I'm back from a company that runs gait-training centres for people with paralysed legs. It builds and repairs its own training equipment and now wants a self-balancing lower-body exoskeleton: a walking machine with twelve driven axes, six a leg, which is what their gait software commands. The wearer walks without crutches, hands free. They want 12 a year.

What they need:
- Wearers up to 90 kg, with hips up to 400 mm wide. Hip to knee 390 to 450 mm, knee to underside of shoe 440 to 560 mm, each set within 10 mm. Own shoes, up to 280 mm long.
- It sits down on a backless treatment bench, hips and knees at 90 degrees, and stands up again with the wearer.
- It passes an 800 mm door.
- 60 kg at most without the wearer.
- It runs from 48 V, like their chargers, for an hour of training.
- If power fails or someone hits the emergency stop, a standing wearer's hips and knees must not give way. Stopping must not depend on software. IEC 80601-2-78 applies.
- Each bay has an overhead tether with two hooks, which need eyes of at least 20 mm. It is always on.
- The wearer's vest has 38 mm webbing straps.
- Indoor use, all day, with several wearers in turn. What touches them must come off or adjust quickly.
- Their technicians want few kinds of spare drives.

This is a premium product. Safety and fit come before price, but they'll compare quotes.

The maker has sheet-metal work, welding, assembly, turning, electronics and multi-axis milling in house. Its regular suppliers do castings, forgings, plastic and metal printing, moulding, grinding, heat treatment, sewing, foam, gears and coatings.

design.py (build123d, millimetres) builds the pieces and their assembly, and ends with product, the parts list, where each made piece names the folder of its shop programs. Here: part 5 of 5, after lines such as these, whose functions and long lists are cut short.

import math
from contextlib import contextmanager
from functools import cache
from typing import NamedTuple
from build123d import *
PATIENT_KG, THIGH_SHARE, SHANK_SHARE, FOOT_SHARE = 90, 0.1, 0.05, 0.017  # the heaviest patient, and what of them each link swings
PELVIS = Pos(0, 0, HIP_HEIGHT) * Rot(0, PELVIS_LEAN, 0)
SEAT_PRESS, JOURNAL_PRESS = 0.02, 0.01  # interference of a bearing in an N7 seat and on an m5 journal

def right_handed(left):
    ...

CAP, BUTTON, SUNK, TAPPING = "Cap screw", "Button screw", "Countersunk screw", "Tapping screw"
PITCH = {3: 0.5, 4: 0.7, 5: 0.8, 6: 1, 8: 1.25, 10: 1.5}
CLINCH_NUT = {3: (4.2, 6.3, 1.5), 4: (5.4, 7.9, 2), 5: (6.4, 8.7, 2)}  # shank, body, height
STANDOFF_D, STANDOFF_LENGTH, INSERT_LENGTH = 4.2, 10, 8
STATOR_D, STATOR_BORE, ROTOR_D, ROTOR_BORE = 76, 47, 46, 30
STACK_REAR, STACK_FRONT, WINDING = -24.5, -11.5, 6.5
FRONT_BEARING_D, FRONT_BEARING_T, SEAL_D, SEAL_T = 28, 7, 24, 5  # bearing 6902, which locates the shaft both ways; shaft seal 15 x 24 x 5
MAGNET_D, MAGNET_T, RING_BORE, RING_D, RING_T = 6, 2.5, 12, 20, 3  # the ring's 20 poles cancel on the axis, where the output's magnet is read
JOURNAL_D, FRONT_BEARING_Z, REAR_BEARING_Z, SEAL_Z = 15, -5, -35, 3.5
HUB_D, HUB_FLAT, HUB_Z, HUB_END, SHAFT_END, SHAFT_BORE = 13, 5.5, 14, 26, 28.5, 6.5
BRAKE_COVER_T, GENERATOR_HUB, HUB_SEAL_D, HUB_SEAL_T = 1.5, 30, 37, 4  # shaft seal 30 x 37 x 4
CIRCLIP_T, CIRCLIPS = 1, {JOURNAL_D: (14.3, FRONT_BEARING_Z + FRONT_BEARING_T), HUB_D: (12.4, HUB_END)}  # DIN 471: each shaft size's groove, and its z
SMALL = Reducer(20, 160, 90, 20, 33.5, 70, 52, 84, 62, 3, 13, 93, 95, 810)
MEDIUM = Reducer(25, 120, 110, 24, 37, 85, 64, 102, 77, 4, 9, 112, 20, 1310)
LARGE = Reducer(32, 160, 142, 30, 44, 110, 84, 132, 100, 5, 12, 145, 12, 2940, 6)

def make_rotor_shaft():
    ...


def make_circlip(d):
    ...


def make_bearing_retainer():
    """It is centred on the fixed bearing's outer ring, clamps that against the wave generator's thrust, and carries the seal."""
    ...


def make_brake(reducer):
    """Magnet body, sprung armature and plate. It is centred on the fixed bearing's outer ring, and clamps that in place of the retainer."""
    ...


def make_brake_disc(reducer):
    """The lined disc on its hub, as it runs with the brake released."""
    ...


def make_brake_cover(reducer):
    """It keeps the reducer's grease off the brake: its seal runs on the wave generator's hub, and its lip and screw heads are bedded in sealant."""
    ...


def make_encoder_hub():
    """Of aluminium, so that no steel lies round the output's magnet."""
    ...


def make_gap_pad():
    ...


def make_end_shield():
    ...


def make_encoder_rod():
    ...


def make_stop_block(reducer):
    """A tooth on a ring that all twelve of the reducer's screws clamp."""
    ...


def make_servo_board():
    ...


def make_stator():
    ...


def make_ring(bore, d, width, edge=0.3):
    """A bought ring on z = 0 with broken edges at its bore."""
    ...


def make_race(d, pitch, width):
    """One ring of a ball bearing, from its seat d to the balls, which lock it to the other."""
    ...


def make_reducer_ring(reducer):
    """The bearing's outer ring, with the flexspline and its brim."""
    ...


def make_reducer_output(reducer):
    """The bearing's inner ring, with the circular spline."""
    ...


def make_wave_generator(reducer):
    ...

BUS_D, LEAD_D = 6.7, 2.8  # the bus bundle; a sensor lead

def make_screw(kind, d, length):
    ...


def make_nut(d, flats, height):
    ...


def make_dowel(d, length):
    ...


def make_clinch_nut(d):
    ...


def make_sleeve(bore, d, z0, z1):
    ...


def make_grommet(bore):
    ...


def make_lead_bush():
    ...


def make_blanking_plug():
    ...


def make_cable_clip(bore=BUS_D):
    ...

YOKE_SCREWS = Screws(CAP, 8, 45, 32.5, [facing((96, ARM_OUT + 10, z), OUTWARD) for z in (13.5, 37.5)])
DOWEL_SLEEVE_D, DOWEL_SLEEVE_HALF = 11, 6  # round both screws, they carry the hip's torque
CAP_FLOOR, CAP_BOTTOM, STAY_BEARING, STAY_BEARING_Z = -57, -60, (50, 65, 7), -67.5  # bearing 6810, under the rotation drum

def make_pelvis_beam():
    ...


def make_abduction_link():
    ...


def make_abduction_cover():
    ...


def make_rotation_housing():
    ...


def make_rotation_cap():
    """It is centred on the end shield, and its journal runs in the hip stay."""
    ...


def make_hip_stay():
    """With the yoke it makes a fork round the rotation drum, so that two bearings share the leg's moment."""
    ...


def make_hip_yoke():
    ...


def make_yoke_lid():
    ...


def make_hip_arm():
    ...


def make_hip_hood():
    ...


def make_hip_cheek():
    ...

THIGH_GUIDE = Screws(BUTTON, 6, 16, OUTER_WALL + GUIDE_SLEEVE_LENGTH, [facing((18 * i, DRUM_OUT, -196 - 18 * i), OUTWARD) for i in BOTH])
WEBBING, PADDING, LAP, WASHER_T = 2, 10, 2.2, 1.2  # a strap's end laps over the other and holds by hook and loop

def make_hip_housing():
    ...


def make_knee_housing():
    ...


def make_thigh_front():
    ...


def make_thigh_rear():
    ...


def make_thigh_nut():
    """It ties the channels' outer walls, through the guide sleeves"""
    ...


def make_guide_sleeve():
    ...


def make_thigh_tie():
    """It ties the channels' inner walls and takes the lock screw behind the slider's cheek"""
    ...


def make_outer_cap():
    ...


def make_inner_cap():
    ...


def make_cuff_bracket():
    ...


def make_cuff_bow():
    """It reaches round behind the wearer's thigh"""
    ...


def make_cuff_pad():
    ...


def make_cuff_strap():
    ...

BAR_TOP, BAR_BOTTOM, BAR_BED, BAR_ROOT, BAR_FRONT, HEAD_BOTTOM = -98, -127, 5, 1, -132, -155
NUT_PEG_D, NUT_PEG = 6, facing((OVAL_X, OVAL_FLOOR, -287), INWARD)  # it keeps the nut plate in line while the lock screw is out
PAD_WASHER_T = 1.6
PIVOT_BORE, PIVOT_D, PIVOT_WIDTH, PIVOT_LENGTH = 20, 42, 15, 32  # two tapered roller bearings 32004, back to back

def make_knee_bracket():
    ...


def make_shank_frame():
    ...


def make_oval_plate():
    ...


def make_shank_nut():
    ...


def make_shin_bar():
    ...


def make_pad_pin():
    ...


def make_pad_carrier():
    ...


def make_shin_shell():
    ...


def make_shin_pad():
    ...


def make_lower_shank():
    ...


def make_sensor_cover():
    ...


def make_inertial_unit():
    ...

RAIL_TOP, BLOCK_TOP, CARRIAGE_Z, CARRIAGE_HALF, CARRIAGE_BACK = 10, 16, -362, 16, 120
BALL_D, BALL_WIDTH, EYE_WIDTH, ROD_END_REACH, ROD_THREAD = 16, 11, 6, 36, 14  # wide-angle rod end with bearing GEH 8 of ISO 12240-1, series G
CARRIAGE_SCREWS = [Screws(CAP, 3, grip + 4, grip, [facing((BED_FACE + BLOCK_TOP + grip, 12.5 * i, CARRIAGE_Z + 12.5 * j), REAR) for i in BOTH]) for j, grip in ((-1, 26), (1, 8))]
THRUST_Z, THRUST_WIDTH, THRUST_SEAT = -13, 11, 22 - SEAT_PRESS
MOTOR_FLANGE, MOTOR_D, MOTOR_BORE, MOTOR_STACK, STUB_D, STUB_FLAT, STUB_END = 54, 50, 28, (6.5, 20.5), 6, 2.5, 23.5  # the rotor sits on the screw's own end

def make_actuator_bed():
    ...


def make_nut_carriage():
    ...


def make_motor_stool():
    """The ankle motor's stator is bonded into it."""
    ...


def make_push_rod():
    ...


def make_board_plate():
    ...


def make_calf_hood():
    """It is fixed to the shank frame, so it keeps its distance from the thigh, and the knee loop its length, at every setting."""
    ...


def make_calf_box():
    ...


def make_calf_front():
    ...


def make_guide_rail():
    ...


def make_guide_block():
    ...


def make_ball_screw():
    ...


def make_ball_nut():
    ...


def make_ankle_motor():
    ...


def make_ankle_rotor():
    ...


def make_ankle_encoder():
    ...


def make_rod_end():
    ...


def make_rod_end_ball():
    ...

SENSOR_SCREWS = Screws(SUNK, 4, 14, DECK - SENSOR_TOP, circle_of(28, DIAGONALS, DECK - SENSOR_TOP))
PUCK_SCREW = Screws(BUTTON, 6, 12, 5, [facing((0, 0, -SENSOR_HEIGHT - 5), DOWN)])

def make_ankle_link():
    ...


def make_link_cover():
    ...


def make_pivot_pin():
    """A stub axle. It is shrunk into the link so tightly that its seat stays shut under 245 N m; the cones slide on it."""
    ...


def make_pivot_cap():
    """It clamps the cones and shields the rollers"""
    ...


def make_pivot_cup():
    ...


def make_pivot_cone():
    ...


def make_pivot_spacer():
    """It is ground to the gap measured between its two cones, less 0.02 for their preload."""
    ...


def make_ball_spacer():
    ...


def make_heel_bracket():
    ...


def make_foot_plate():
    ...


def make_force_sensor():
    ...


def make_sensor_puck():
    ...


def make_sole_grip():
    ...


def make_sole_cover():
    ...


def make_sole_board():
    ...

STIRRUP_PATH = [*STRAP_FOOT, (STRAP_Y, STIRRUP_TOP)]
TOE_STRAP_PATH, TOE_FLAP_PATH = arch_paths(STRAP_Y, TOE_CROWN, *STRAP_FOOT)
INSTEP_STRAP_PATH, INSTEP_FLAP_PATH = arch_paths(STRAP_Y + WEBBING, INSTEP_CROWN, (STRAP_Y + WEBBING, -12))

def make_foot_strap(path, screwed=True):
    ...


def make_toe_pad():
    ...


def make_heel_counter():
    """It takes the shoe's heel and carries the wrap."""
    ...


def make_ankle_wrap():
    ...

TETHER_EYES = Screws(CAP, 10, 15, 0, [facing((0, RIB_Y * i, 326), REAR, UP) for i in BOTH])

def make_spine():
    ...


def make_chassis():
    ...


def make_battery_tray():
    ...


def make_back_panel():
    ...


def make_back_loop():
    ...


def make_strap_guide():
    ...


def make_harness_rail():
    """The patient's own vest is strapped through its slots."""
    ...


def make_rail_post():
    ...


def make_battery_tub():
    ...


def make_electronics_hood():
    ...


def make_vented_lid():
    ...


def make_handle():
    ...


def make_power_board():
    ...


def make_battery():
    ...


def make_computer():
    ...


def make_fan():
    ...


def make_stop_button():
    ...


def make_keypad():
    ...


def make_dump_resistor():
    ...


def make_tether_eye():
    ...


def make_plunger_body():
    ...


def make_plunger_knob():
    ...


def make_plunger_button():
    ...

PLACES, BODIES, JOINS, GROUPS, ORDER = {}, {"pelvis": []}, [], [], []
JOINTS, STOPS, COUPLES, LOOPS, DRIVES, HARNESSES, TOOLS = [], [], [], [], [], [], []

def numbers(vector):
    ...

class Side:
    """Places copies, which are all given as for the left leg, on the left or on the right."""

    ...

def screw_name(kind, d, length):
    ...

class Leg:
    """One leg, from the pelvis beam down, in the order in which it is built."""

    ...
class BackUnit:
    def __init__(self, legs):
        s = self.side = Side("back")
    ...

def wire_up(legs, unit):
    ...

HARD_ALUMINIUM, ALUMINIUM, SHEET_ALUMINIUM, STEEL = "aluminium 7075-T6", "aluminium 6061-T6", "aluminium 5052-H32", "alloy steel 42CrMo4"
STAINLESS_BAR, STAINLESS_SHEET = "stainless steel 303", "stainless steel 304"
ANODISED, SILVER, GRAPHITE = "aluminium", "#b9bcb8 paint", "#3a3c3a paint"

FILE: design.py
MADE = {  # * marks a left and a right piece
    (HARD_ALUMINIUM, ANODISED): ["Pelvis beam", "Abduction link*", "Rotation housing", "Hip yoke*", "Hip arm*", "Hip housing*", "Knee housing*", "Thigh front*", "Thigh rear*",
                                 "Knee bracket*", "Shank frame*", "Lower shank*", "Actuator bed*", "Nut carriage", "Ankle link*", "Heel bracket", "Foot plate", "Spine",
                                 "Harness rail", "Thigh tie", "Stop block 20", "Stop block 25", "Stop block 32", "Rotation cap", "Hip stay*", "Shin bar*"],
    (ALUMINIUM, ANODISED): ["End shield", "Cuff bracket*", "Cuff bow", "Oval plate*", "Motor stool", "Rail post", "Handle", "Encoder hub", "Bearing retainer", "Brake cover 25", "Brake cover 32"],
    (ALUMINIUM, "black anodised aluminium"): ["Sensor puck", "Pad carrier"],
    (SHEET_ALUMINIUM, ANODISED): ["Chassis", "Battery tray", "Board plate", "Strap guide", "Hip cheek"],
    (STEEL, "blackened steel"): ["Rotor shaft", "Pivot pin", "Pivot cap", "Ball spacer", "Pivot spacer", "Pad pin"],
    (STAINLESS_BAR, "stainless steel"): ["Encoder rod", "Push rod", "Guide sleeve"],
    (STAINLESS_SHEET, "stainless steel"): ["Thigh nut", "Shank nut"],
    ("PA12", SILVER): ["Outer cap", "Inner cap", "Abduction cover*", "Hip hood*", "Yoke lid*", "Link cover*"],
    ("PA12", GRAPHITE): ["Back panel", "Back loop", "Battery tub", "Electronics hood", "Vented lid", "Calf hood*", "Calf box*", "Calf front", "Sole cover"],
    ("PA12", "black paint"): ["Shin shell", "Heel counter"],
    ("phenolic laminate", "#9a8562 plastic"): ["Sensor cover*"],
    ("foam", "black fabric"): ["Cuff pad", "Shin pad", "Toe pad", "Ankle wrap"],
    ("fabric", "black fabric"): ["Cuff strap", "Toe strap", "Toe flap", "Stirrup", "Instep strap", "Instep flap"],  # back-to-back hook-and-loop webbing
    ("rubber NR", "black rubber"): ["Sole grip"],
    ("FR4", "green"): ["Servo board", "Power board", "Sole board"],
}
STANDARDS = {CAP: "ISO4762", BUTTON: "ISO7380", SUNK: "ISO10642", TAPPING: "TAPPING"}
BRIGHT_SCREWS = {screw_name(*THIGH_GUIDE[:3]): "stainless steel", screw_name(*YOKE_SCREWS[:3]): "zinc steel"}


def bought(name, grams=None, finish=None, material=None, threads=None):
    return {key: value for key, value in {"bought": name, "grams": grams, "finish": finish, "material": material, "threads": threads}.items() if value}


def thread(male, d, pitch, start, end):
    return {"male": male, "d": d, "pitch": pitch, "from": [0, 0, start], "to": [0, 0, end]}


def threads_for(screws, depth):
    return [{"male": False, "d": screws.d, "pitch": PITCH[screws.d], "from": numbers(m.position), "to": numbers((m * Pos(0, 0, -depth)).position)} for m in screws.mouths()]


def list_of_pieces():
    pieces = {}
    for (material, finish), names in MADE.items():
        for name in {n.replace("*", hand): None for n in names for hand in (" left", " right")}:
            pieces[name] = {"folder": name.lower().replace(" ", "_"), "material": material, "finish": finish}
    for name in PLACES:
        kind, _, size = name.rpartition(" ")
        if kind in STANDARDS:
            pieces[name] = bought(f"{STANDARDS[kind]} {size}", finish=BRIGHT_SCREWS.get(name, "stainless steel" if kind == TAPPING else "blackened steel"))
    for r in (SMALL, MEDIUM, LARGE):
        unit = f"strain wave reducer SHG-{r.size}-{r.ratio} with crossed-roller output bearing, hub ground to 30 and bored 13 with a flat"
        pieces[f"Flexspline {r.size}"] = bought(unit, round(0.47 * r.grams), "steel")
        pieces[f"Circular spline {r.size}"] = bought(unit, round(0.41 * r.grams), "steel", threads=threads_for(r.output_screws(), 2.5 * r.screw))
        pieces[f"Wave generator {r.size}"] = bought(unit, round(0.12 * r.grams), "steel")
    frameless = "frameless brushless motor 76 x 13, 48 V, 1.2 N m rated, 3.7 N m peak, 3500 rpm"
    brake = "spring-applied holding brake 56 x 14.5, 1.3 N m, 12 V 8 W, with leads, centring bore 28, hub bored 15 with a flat"
    wide_brake = "spring-applied holding brake 62 x 14.5, 1.7 N m, 12 V 10 W, with leads, centring bore 28, hub bored 15 with a flat"
    servo = "frameless brushless motor 50 x 14, 48 V, 0.5 N m rated, 1.4 N m peak, 4500 rpm, rotor bored 6 with a flat"
    front, rear, stay = "ball bearing 6902-2Z C3, 15 x 28 x 7", "ball bearing 6802-2Z C3, 15 x 24 x 5", "ball bearing 6810-2RS C3, 50 x 65 x 7"
    screw, guide, rod_end = "ball screw 12 x 4 with machined end and threaded-nose nut", "linear guide MGN15H, rail 128", "wide-angle rod end, female M8, with bearing GEH 8 C (ball 16 x 11, 21 degrees)"
    plunger, taper, thrust = "long-body locking indexing plunger M12 x 1.5, sprung 6 mm pin", "tapered roller bearing 32004, greased", "double-row angular contact bearing 30/8-2RS"
    return pieces | {
        "Stator": bought(frameless, 330, "copper"), "Rotor": bought(frameless, 70, "steel"),
        "Front bearing outer": bought(front, 11, "steel"), "Front bearing inner": bought(front, 6, "steel"),
        "Rear bearing outer": bought(rear, 4.5, "steel"), "Rear bearing inner": bought(rear, 2.5, "steel"),
        "Stay bearing outer": bought(stay, 30, "steel"), "Stay bearing inner": bought(stay, 22, "steel"),
        "Gap pad": bought("self-adhesive thermal gap pad 35 x 11.5 x 2.5, 5 W/m K", 3, "grey rubber", "rubber silicone"),
        "Wave spring": bought("wave spring washer for a 24 mm bearing", 1, "steel", "spring steel"),
        **{f"Circlip {d}": bought(f"circlip DIN 471 {d} x {CIRCLIP_T}", 0.6, "blackened steel", "spring steel") | {"flexible": True} for d in CIRCLIPS},
        "Shaft seal": bought("radial shaft seal 15 x 24 x 5, NBR", 3, "black rubber", "rubber NBR"),
        "Brake 25": bought(brake, 148, "zinc steel"), "Brake disc 25": bought(brake, 12, "steel"),
        "Brake 32": bought(wide_brake, 190, "zinc steel"), "Brake disc 32": bought(wide_brake, 15, "steel"), "Hub seal": bought("radial shaft seal 30 x 37 x 4, NBR", 3.3, "black rubber", "rubber NBR"),
        "Encoder ring": bought("encoder ring magnet 20 x 12 x 3, 20 poles on its face", 4.5, "nickel"), "Encoder magnet": bought("encoder magnet 6 x 2.5, NdFeB, diametric", 0.5, "nickel"),
        "Ankle motor": bought(servo, 130, "copper"), "Ankle rotor": bought(servo, 55, "steel"),
        "Ankle encoder": bought("bearingless multi-turn absolute magnetic encoder, 12 V, serial", 25, "black plastic"),
        "Ball screw": bought(screw, 100, "steel", threads=[thread(True, 8, 1.25, THRUST_Z + THRUST_WIDTH - 1, MOTOR_STACK[0])]),
        "Ball nut": bought(screw, 80, "steel", threads=[thread(True, 20, 1, 0, 10)]),
        "Screw bearing outer": bought(thrust, 14, "steel"), "Screw bearing inner": bought(thrust, 6, "steel"),
        "Guide rail": bought(guide, 135, "steel"), "Guide block": bought(guide, 92, "steel", threads=[t for screws in CARRIAGE_SCREWS for t in threads_for(screws, 5)]),
        "Rod end": bought(rod_end, 36, "zinc steel", threads=[thread(False, 8, 1.25, ROD_END_REACH, ROD_END_REACH - ROD_THREAD - 3)]), "Rod end ball": bought(rod_end, 10, "steel"),
        "Pivot bearing cup": bought(taper, 35, "steel"), "Pivot bearing cone": bought(taper, 63, "steel"), "Pivot shim": bought("shim ring DIN 988 20 x 28 x 1", 2.4, "steel"),
        "Plunger body": bought(plunger, 24, "zinc steel", threads=[thread(True, 12, 1.5, 0, HEAD_BOTTOM - BAR_BOTTOM + 1)]),
        "Plunger knob": bought(plunger, 22, "black plastic"), "Plunger button": bought(plunger, 1, "#d0201c plastic"),
        "Force sensor": bought("three-axis force sensor 40 x 19, 2 kN, with amplifier, 3.3 V", 75, "aluminium", threads=threads_for(SENSOR_SCREWS, 8) + threads_for(PUCK_SCREW, 9)),
        "Inertial unit": bought("inertial measurement unit, 12 V 0.4 W, serial", 20, "#d9731a paint"),
        "Battery": bought("lithium-ion pack 13S3P, 48 V 10.5 Ah, 30 A (45 A for 10 s), with protection, thermistor, fuse, main switch and charging socket, in a hard case", 2200, "#1f4f9a plastic"),
        "Computer": bought("fanless embedded computer, 12 V 30 W, with two CAN FD ports, a serial port and radio", 600, "black anodised aluminium"),
        "Keypad": bought("sealed keypad with six lit keys, bar gauge and buzzer, 12 V 1 W, serial, the start key with a contact of its own", 60, "#55595c plastic", "ABS"),
        "Dump resistor": bought("aluminium-housed resistor 4.7 ohm 50 W, with leads and a thermostat that opens at 100 C", 38, "aluminium"),
        "Fan": bought("fan 60 x 15, 12 V 1.5 W", 35, "black plastic", "PBT-GF30"),
        "Stop button": bought("emergency stop button 22 mm, two NC contacts", 45, "#d0201c plastic", threads=[thread(True, 22, 1, 0, -14)]),
        "Stop button nut": bought("panel nut M22 x 1", 3, "black plastic", threads=[thread(False, 22, 1, 0, 5)]),
        "Tether eye": bought("swivel eye bolt M10 x 15, 25 mm eye, 400 kg in any direction", 110, "blackened steel", threads=[thread(True, 10, 1.5, 0, -TETHER_EYES.length)]),
        "Grommet": bought("split strain-relief grommet for a 12 mm hole, cable 6.5", 1, "black rubber", "rubber EPDM"),
        "Lead grommet": bought("split strain-relief grommet for a 12 mm hole, cable 3", 1, "black rubber", "rubber EPDM"),
        "Lead bush": bought("split strain-relief bush for a 6.5 mm hole, cable 3", 0.2, "black rubber", "rubber EPDM"),
        "Cable clip": bought("P-clip for 6.5 mm cable, nylon", 0.5, "black plastic", "PA6"), "Lead clip": bought("P-clip for 3 mm cable, nylon", 0.5, "black plastic", "PA6"),
        "Blanking plug": bought("blanking plug for a 9 mm hole", 0.4, "black rubber", "rubber EPDM"),
        "Dowel sleeve": bought("hardened dowel sleeve 11 x 8.2 x 12", 4, "steel"),
        "Strap washer": bought("large washer 5.3 x 15 x 1.2, DIN 9021", 1.5, "stainless steel"),
        **{f"Dowel {size}": bought(f"ISO2338 {size}") for size in ("6x16", "6x30", "8x32")}, "Lock nut M8": bought("ISO4035 M8"), "Washer M6": bought("ISO7089 M6"), "Standoff": bought("STANDOFF M3x10"),
        **{f"Clinch nut M{d}": bought(f"CLINCH M{d}") for d in CLINCH_NUT}, **{f"Insert M{d}": bought(f"INSERT M{d}x{INSERT_LENGTH}") for d in (4, 5)},
    }


def walking():
    def leg(side, hip=0, knee=0, ankle=0, out=0, turn=0, roll=0):
        angles = {"hip flexion": hip, "knee": knee, "ankle pitch": ankle, "hip abduction": out, "hip rotation": turn, "subtalar": roll}
        return {f"{side} {joint}": angle for joint, angle in angles.items()}

    moves = []
    for side in ("left", "right"):
        moves += [(leg(side, 30, 34, 2, 3), 0.6), (leg(side, 14, -4, -12), 0.5), (leg(side), 0.5)]
    moves += [(leg("left", 20, 20, -2, 13, 16, 12), 0.8), (leg("left"), 0.7)]
    moves += [(leg("left", 85, 75, -10) | leg("right", 85, 75, -10), 1.2), (leg("left") | leg("right"), 1.2)]
    return [{"move": move, "seconds": seconds} for move, seconds in moves]


def copies(name, piece):
    return [place * piece for place in PLACES[name]]


if __name__ == "__main__":
    beam = Side("left").put("Pelvis beam", PELVIS)
    legs = [Leg("left", beam), Leg("right", beam)]
    wire_up(legs, BackUnit(legs))
    assembly = Compound(children=[
        *copies("Pelvis beam", make_pelvis_beam()),  # Pelvis beam
        *copies("Encoder rod", make_encoder_rod()),  # Encoder rod
        *copies("Encoder magnet", make_sleeve(0, MAGNET_D, 0, MAGNET_T)),  # Encoder magnet
        *copies("Cable clip", make_cable_clip()),  # Cable clip
        *copies("Abduction link left", make_abduction_link()),  # Abduction link left
        *copies("Abduction link right", right_handed(make_abduction_link())),  # Abduction link right
        *copies("Dowel 6x16", make_dowel(6, 16)),  # Dowel 6x16
        *copies("Dowel 6x30", make_dowel(NUT_PEG_D, 30)),  # Dowel 6x30
        *copies("Grommet", make_grommet(BUS_D)),  # Grommet
        *copies("Shaft seal", make_ring(JOURNAL_D, SEAL_D, SEAL_T)),  # Shaft seal
        *copies("Bearing retainer", make_bearing_retainer()),  # Bearing retainer
        *copies("Brake 25", make_brake(MEDIUM)),  # Brake 25
        *copies("Brake 32", make_brake(LARGE)),  # Brake 32
        *copies("Brake disc 25", make_brake_disc(MEDIUM)),  # Brake disc 25
        *copies("Brake disc 32", make_brake_disc(LARGE)),  # Brake disc 32

        *copies("Brake cover 25", make_brake_cover(MEDIUM)),  # Brake cover 25
        *copies("Brake cover 32", make_brake_cover(LARGE)),  # Brake cover 32
        *copies("Hub seal", make_ring(GENERATOR_HUB, HUB_SEAL_D, HUB_SEAL_T)),  # Hub seal
        *copies("Circlip 15", make_circlip(JOURNAL_D)),  # Circlip 15
        *copies("Circlip 13", make_circlip(HUB_D)),  # Circlip 13
        *copies("Front bearing outer", make_race(FRONT_BEARING_D, 19.2, FRONT_BEARING_T)),  # Front bearing outer
        *copies("Front bearing inner", make_race(JOURNAL_D, 19.2, FRONT_BEARING_T)),  # Front bearing inner
        *copies("Stator", make_stator()),  # Stator
        *copies("Rotor shaft", make_rotor_shaft()),  # Rotor shaft
        *copies("Rotor", make_ring(ROTOR_BORE, ROTOR_D, STACK_FRONT - STACK_REAR)),  # Rotor
        *copies("Rear bearing outer", make_race(24, 17.9, 5)),  # Rear bearing outer
        *copies("Rear bearing inner", make_race(JOURNAL_D, 17.9, 5)),  # Rear bearing inner
        *copies("Wave spring", make_sleeve(19.5, 23.6, 0, 0.8)),  # Wave spring
        *copies("End shield", make_end_shield()),  # End shield
        *copies("Encoder hub", make_encoder_hub()),  # Encoder hub
        *copies("Gap pad", make_gap_pad()),  # Gap pad
        *copies("Encoder ring", make_ring(RING_BORE, RING_D, RING_T)),  # Encoder ring
        *copies("Flexspline 32", make_reducer_ring(LARGE)),  # Flexspline 32
        *copies("Circular spline 32", make_reducer_output(LARGE)),  # Circular spline 32
        *copies("Wave generator 32", make_wave_generator(LARGE)),  # Wave generator 32
        *copies("Stop block 32", make_stop_block(LARGE)),  # Stop block 32
        *copies("Servo board", make_servo_board()),  # Servo board
        *copies("Rotation housing", make_rotation_housing()),  # Rotation housing
        *copies("Flexspline 20", make_reducer_ring(SMALL)),  # Flexspline 20
        *copies("Circular spline 20", make_reducer_output(SMALL)),  # Circular spline 20
        *copies("Wave generator 20", make_wave_generator(SMALL)),  # Wave generator 20
        *copies("Stop block 20", make_stop_block(SMALL)),  # Stop block 20
        *copies("Hip yoke left", make_hip_yoke()),  # Hip yoke left
        *copies("Hip yoke right", right_handed(make_hip_yoke())),  # Hip yoke right
        *copies("Blanking plug", make_blanking_plug()),  # Blanking plug
        *copies("Hip arm left", make_hip_arm()),  # Hip arm left
        *copies("Hip arm right", right_handed(make_hip_arm())),  # Hip arm right
        *copies("Dowel sleeve", make_sleeve(8.2, DOWEL_SLEEVE_D + SEAT_PRESS, -DOWEL_SLEEVE_HALF, DOWEL_SLEEVE_HALF)),  # Dowel sleeve
        *copies("Hip housing left", make_hip_housing()),  # Hip housing left
        *copies("Hip housing right", right_handed(make_hip_housing())),  # Hip housing right
        *copies("Flexspline 25", make_reducer_ring(MEDIUM)),  # Flexspline 25
        *copies("Circular spline 25", make_reducer_output(MEDIUM)),  # Circular spline 25
        *copies("Wave generator 25", make_wave_generator(MEDIUM)),  # Wave generator 25
        *copies("Stop block 25", make_stop_block(MEDIUM)),  # Stop block 25
        *copies("Thigh rear left", make_thigh_rear()),  # Thigh rear left
        *copies("Thigh rear right", right_handed(make_thigh_rear())),  # Thigh rear right
        *copies("Knee housing left", make_knee_housing()),  # Knee housing left
        *copies("Knee housing right", right_handed(make_knee_housing())),  # Knee housing right
        *copies("Guide sleeve", make_guide_sleeve()),  # Guide sleeve
        *copies("Thigh nut", make_thigh_nut()),  # Thigh nut
        *copies("Thigh tie", make_thigh_tie()),  # Thigh tie
        *copies("Thigh front left", make_thigh_front()),  # Thigh front left
        *copies("Thigh front right", right_handed(make_thigh_front())),  # Thigh front right
        *copies("Knee bracket left", make_knee_bracket()),  # Knee bracket left
        *copies("Knee bracket right", right_handed(make_knee_bracket())),  # Knee bracket right
        *copies("Shank frame left", make_shank_frame()),  # Shank frame left
        *copies("Shank frame right", right_handed(make_shank_frame())),  # Shank frame right
        *copies("Oval plate left", make_oval_plate()),  # Oval plate left
        *copies("Oval plate right", right_handed(make_oval_plate())),  # Oval plate right
        *copies("Lower shank left", make_lower_shank()),  # Lower shank left
        *copies("Lower shank right", right_handed(make_lower_shank())),  # Lower shank right
        *copies("Inertial unit", make_inertial_unit()),  # Inertial unit
        *copies("Lead bush", make_lead_bush()),  # Lead bush
        *copies("Shank nut", make_shank_nut()),  # Shank nut
        *copies("Pivot bearing cup", make_pivot_cup()),  # Pivot bearing cup
        *copies("Pivot bearing cone", make_pivot_cone()),  # Pivot bearing cone
        *copies("Pivot spacer", make_pivot_spacer()),  # Pivot spacer
        *copies("Pivot pin", make_pivot_pin()),  # Pivot pin
        *copies("Pivot shim", make_sleeve(PIVOT_BORE, 28, 0, 1)),  # Pivot shim
        *copies("Actuator bed left", make_actuator_bed()),  # Actuator bed left
        *copies("Actuator bed right", right_handed(make_actuator_bed())),  # Actuator bed right
        *copies("Ankle link left", make_ankle_link()),  # Ankle link left
        *copies("Ankle link right", right_handed(make_ankle_link())),  # Ankle link right
        *copies("Link cover left", make_link_cover()),  # Link cover left
        *copies("Link cover right", right_handed(make_link_cover())),  # Link cover right
        *copies("Pivot cap", make_pivot_cap()),  # Pivot cap
        *copies("Heel bracket", make_heel_bracket()),  # Heel bracket
        *copies("Guide rail", make_guide_rail()),  # Guide rail
        *copies("Guide block", make_guide_block()),  # Guide block
        *copies("Nut carriage", make_nut_carriage()),  # Nut carriage
        *copies("Push rod", make_push_rod()),  # Push rod
        *copies("Lock nut M8", make_nut(8, 13, 4)),  # Lock nut M8
        *copies("Rod end", make_rod_end()),  # Rod end
        *copies("Rod end ball", make_rod_end_ball()),  # Rod end ball
        *copies("Dowel 8x32", make_dowel(8, 2 * CARRIAGE_HALF)),  # Dowel 8x32
        *copies("Ball spacer", make_ball_spacer()),  # Ball spacer
        *copies("Screw bearing outer", make_ring(13.05, 22, THRUST_WIDTH)),  # Screw bearing outer
        *copies("Screw bearing inner", make_ring(8, 13, THRUST_WIDTH)),  # Screw bearing inner
        *copies("Ball screw", make_ball_screw()),  # Ball screw
        *copies("Ball nut", make_ball_nut()),  # Ball nut
        *copies("Ankle encoder", make_ankle_encoder()),  # Ankle encoder
        *copies("Motor stool", make_motor_stool()),  # Motor stool
        *copies("Ankle motor", make_ankle_motor()),  # Ankle motor
        *copies("Ankle rotor", make_ankle_rotor()),  # Ankle rotor
        *copies("Board plate", make_board_plate()),  # Board plate
        *copies("Standoff", make_sleeve(3, STANDOFF_D, 0, STANDOFF_LENGTH)),  # Standoff
        *copies("Foot plate", make_foot_plate()),  # Foot plate
        *copies("Force sensor", make_force_sensor()),  # Force sensor
        *copies("Sensor puck", make_sensor_puck()),  # Sensor puck
        *copies("Sole grip", make_sole_grip()),  # Sole grip
        *copies("Sole board", make_sole_board()),  # Sole board
        *copies("Ankle wrap", make_ankle_wrap()),  # Ankle wrap
        *copies("Heel counter", make_heel_counter()),  # Heel counter
        *copies("Toe strap", make_foot_strap(TOE_STRAP_PATH)),  # Toe strap
        *copies("Toe flap", make_foot_strap(TOE_FLAP_PATH)),  # Toe flap
        *copies("Washer M6", make_sleeve(6.4, 12, 0, PAD_WASHER_T)),  # Washer M6
        *copies("Strap washer", make_sleeve(5.3, 15, -WASHER_T, 0)),  # Strap washer
        *copies("Stirrup", make_foot_strap(STIRRUP_PATH)),  # Stirrup
        *copies("Instep strap", make_foot_strap(INSTEP_STRAP_PATH, False)),  # Instep strap
        *copies("Instep flap", make_foot_strap(INSTEP_FLAP_PATH, False)),  # Instep flap
        *copies("Toe pad", make_toe_pad()),  # Toe pad
        *copies("Lead clip", make_cable_clip(LEAD_D)),  # Lead clip
        *copies("Sole cover", make_sole_cover()),  # Sole cover
        *copies("Calf front", make_calf_front()),  # Calf front
        *copies("Calf box left", make_calf_box()),  # Calf box left
        *copies("Calf box right", right_handed(make_calf_box())),  # Calf box right
        *copies("Calf hood left", make_calf_hood()),  # Calf hood left
        *copies("Calf hood right", right_handed(make_calf_hood())),  # Calf hood right
        *copies("Lead grommet", make_grommet(LEAD_D)),  # Lead grommet
        *copies("Sensor cover left", make_sensor_cover()),  # Sensor cover left
        *copies("Sensor cover right", right_handed(make_sensor_cover())),  # Sensor cover right
        *copies("Outer cap", make_outer_cap()),  # Outer cap
        *copies("Rotation cap", make_rotation_cap()),  # Rotation cap
        *copies("Stay bearing inner", make_race(STAY_BEARING[0], 57, STAY_BEARING[2])),  # Stay bearing inner
        *copies("Stay bearing outer", make_race(STAY_BEARING[1], 57, STAY_BEARING[2])),  # Stay bearing outer
        *copies("Hip stay left", make_hip_stay()),  # Hip stay left
        *copies("Hip stay right", right_handed(make_hip_stay())),  # Hip stay right
        *copies("Inner cap", make_inner_cap()),  # Inner cap
        *copies("Yoke lid left", make_yoke_lid()),  # Yoke lid left
        *copies("Yoke lid right", right_handed(make_yoke_lid())),  # Yoke lid right
        *copies("Hip hood left", make_hip_hood()),  # Hip hood left
        *copies("Hip hood right", right_handed(make_hip_hood())),  # Hip hood right
        *copies("Hip cheek", make_hip_cheek()),  # Hip cheek
        *copies("Cuff bow", make_cuff_bow()),  # Cuff bow
        *copies("Cuff bracket left", make_cuff_bracket()),  # Cuff bracket left
        *copies("Cuff bracket right", right_handed(make_cuff_bracket())),  # Cuff bracket right
        *copies("Cuff strap", make_cuff_strap()),  # Cuff strap
        *copies("Cuff pad", make_cuff_pad()),  # Cuff pad
        *copies("Shin bar left", make_shin_bar()),  # Shin bar left
        *copies("Shin bar right", right_handed(make_shin_bar())),  # Shin bar right
        *copies("Pad carrier", make_pad_carrier()),  # Pad carrier
        *copies("Pad pin", make_pad_pin()),  # Pad pin
        *copies("Shin shell", make_shin_shell()),  # Shin shell
        *copies("Shin pad", make_shin_pad()),  # Shin pad
        *copies("Plunger body", make_plunger_body()),  # Plunger body
        *copies("Plunger knob", make_plunger_knob()),  # Plunger knob
        *copies("Plunger button", make_plunger_button()),  # Plunger button
        *copies("Spine", make_spine()),  # Spine
        *copies("Battery tray", make_battery_tray()),  # Battery tray
        *copies("Clinch nut M5", make_clinch_nut(5)),  # Clinch nut M5
        *copies("Back panel", make_back_panel()),  # Back panel
        *copies("Insert M4", make_sleeve(4, 5, -INSERT_LENGTH, 0)),  # Insert M4
        *copies("Back loop", make_back_loop()),  # Back loop
        *copies("Insert M5", make_sleeve(5, 6, -INSERT_LENGTH, 0)),  # Insert M5
        *copies("Strap guide", make_strap_guide()),  # Strap guide
        *copies("Rail post", make_rail_post()),  # Rail post
        *copies("Harness rail", make_harness_rail()),  # Harness rail
        *copies("Chassis", make_chassis()),  # Chassis
        *copies("Clinch nut M4", make_clinch_nut(4)),  # Clinch nut M4
        *copies("Clinch nut M3", make_clinch_nut(3)),  # Clinch nut M3
        *copies("Power board", make_power_board()),  # Power board
        *copies("Computer", make_computer()),  # Computer
        *copies("Abduction cover left", make_abduction_cover()),  # Abduction cover left
        *copies("Abduction cover right", right_handed(make_abduction_cover())),  # Abduction cover right
        *copies("Battery tub", make_battery_tub()),  # Battery tub
        *copies("Electronics hood", make_electronics_hood()),  # Electronics hood
        *copies("Tether eye", make_tether_eye()),  # Tether eye
        *copies("Handle", make_handle()),  # Handle
        *copies("Battery", make_battery()),  # Battery
        *copies("Vented lid", make_vented_lid()),  # Vented lid
        *copies("Stop button", make_stop_button()),  # Stop button
        *copies("Stop button nut", make_sleeve(22, 28, 0, 5)),  # Stop button nut
        *copies("Fan", make_fan()),  # Fan
        *copies("Keypad", make_keypad()),  # Keypad
        *copies("Dump resistor", make_dump_resistor()),  # Dump resistor
        *copies("Button screw M3x6", make_screw(BUTTON, 3, 6)),  # Button screw M3x6
        *copies("Button screw M4x10", make_screw(BUTTON, 4, 10)),  # Button screw M4x10
        *copies("Button screw M5x10", make_screw(BUTTON, 5, 10)),  # Button screw M5x10
        *copies("Button screw M5x12", make_screw(BUTTON, 5, 12)),  # Button screw M5x12
        *copies("Button screw M6x12", make_screw(BUTTON, 6, 12)),  # Button screw M6x12
        *copies("Button screw M6x16", make_screw(BUTTON, 6, 16)),  # Button screw M6x16
        *copies("Button screw M6x35", make_screw(BUTTON, 6, 35)),  # Button screw M6x35
        *copies("Button screw M6x45", make_screw(BUTTON, 6, 45)),  # Button screw M6x45
        *copies("Button screw M8x12", make_screw(BUTTON, 8, 12)),  # Button screw M8x12
        *copies("Button screw M8x16", make_screw(BUTTON, 8, 16)),  # Button screw M8x16
        *copies("Button screw M8x35", make_screw(BUTTON, 8, 35)),  # Button screw M8x35
        *copies("Cap screw M3x6", make_screw(CAP, 3, 6)),  # Cap screw M3x6
        *copies("Cap screw M3x8", make_screw(CAP, 3, 8)),  # Cap screw M3x8
        *copies("Cap screw M3x10", make_screw(CAP, 3, 10)),  # Cap screw M3x10
        *copies("Cap screw M3x12", make_screw(CAP, 3, 12)),  # Cap screw M3x12
        *copies("Cap screw M3x14", make_screw(CAP, 3, 14)),  # Cap screw M3x14
        *copies("Cap screw M3x20", make_screw(CAP, 3, 20)),  # Cap screw M3x20
        *copies("Cap screw M3x25", make_screw(CAP, 3, 25)),  # Cap screw M3x25
        *copies("Cap screw M3x30", make_screw(CAP, 3, 30)),  # Cap screw M3x30
        *copies("Cap screw M3x40", make_screw(CAP, 3, 40)),  # Cap screw M3x40
        *copies("Cap screw M4x12", make_screw(CAP, 4, 12)),  # Cap screw M4x12
        *copies("Cap screw M4x25", make_screw(CAP, 4, 25)),  # Cap screw M4x25
        *copies("Cap screw M4x35", make_screw(CAP, 4, 35)),  # Cap screw M4x35
        *copies("Cap screw M5x16", make_screw(CAP, 5, 16)),  # Cap screw M5x16
        *copies("Cap screw M5x45", make_screw(CAP, 5, 45)),  # Cap screw M5x45
        *copies("Cap screw M6x10", make_screw(CAP, 6, 10)),  # Cap screw M6x10
        *copies("Cap screw M6x16", make_screw(CAP, 6, 16)),  # Cap screw M6x16
        *copies("Cap screw M6x25", make_screw(CAP, 6, 25)),  # Cap screw M6x25
        *copies("Cap screw M8x20", make_screw(CAP, 8, 20)),  # Cap screw M8x20
        *copies("Cap screw M8x22", make_screw(CAP, 8, 22)),  # Cap screw M8x22
        *copies("Cap screw M8x25", make_screw(CAP, 8, 25)),  # Cap screw M8x25
        *copies("Cap screw M8x35", make_screw(CAP, 8, 35)),  # Cap screw M8x35
        *copies("Cap screw M8x45", make_screw(CAP, 8, 45)),  # Cap screw M8x45
        *copies("Countersunk screw M3x8", make_screw(SUNK, 3, 8)),  # Countersunk screw M3x8
        *copies("Countersunk screw M3x10", make_screw(SUNK, 3, 10)),  # Countersunk screw M3x10
        *copies("Countersunk screw M4x14", make_screw(SUNK, 4, 14)),  # Countersunk screw M4x14
        *copies("Countersunk screw M8x20", make_screw(SUNK, 8, 20)),  # Countersunk screw M8x20
        *copies("Tapping screw 3.5x9.5", make_screw(TAPPING, 3.5, 9.5)),  # Tapping screw 3.5x9.5
        *copies("Tapping screw 3.5x13", make_screw(TAPPING, 3.5, 13)),  # Tapping screw 3.5x13
        *copies("Tapping screw 3.5x16", make_screw(TAPPING, 3.5, 16)),  # Tapping screw 3.5x16
    ])

    product = {
        "name": "Self-balancing lower-body exoskeleton",
        "yearly": 12,
        "pieces": list_of_pieces(),
        "bodies": BODIES,
        "joins": JOINS,
        "joints": JOINTS,
        "stops": STOPS,
        "loops": LOOPS,
        "couples": COUPLES,
        "drives": DRIVES,
        "tools": TOOLS,
        "harnesses": HARNESSES,
        "order": GROUPS + ORDER,
        "show": walking(),
        "balances": True,  # without power its brakes hold hips and knees; the tether keeps it from toppling
        "carries": [{"on": [leg.parts["foot plate"] for leg in legs], "newtons": 10 * PATIENT_KG}],
        "spec": {"grams": 60000, "volts": 48},
    }
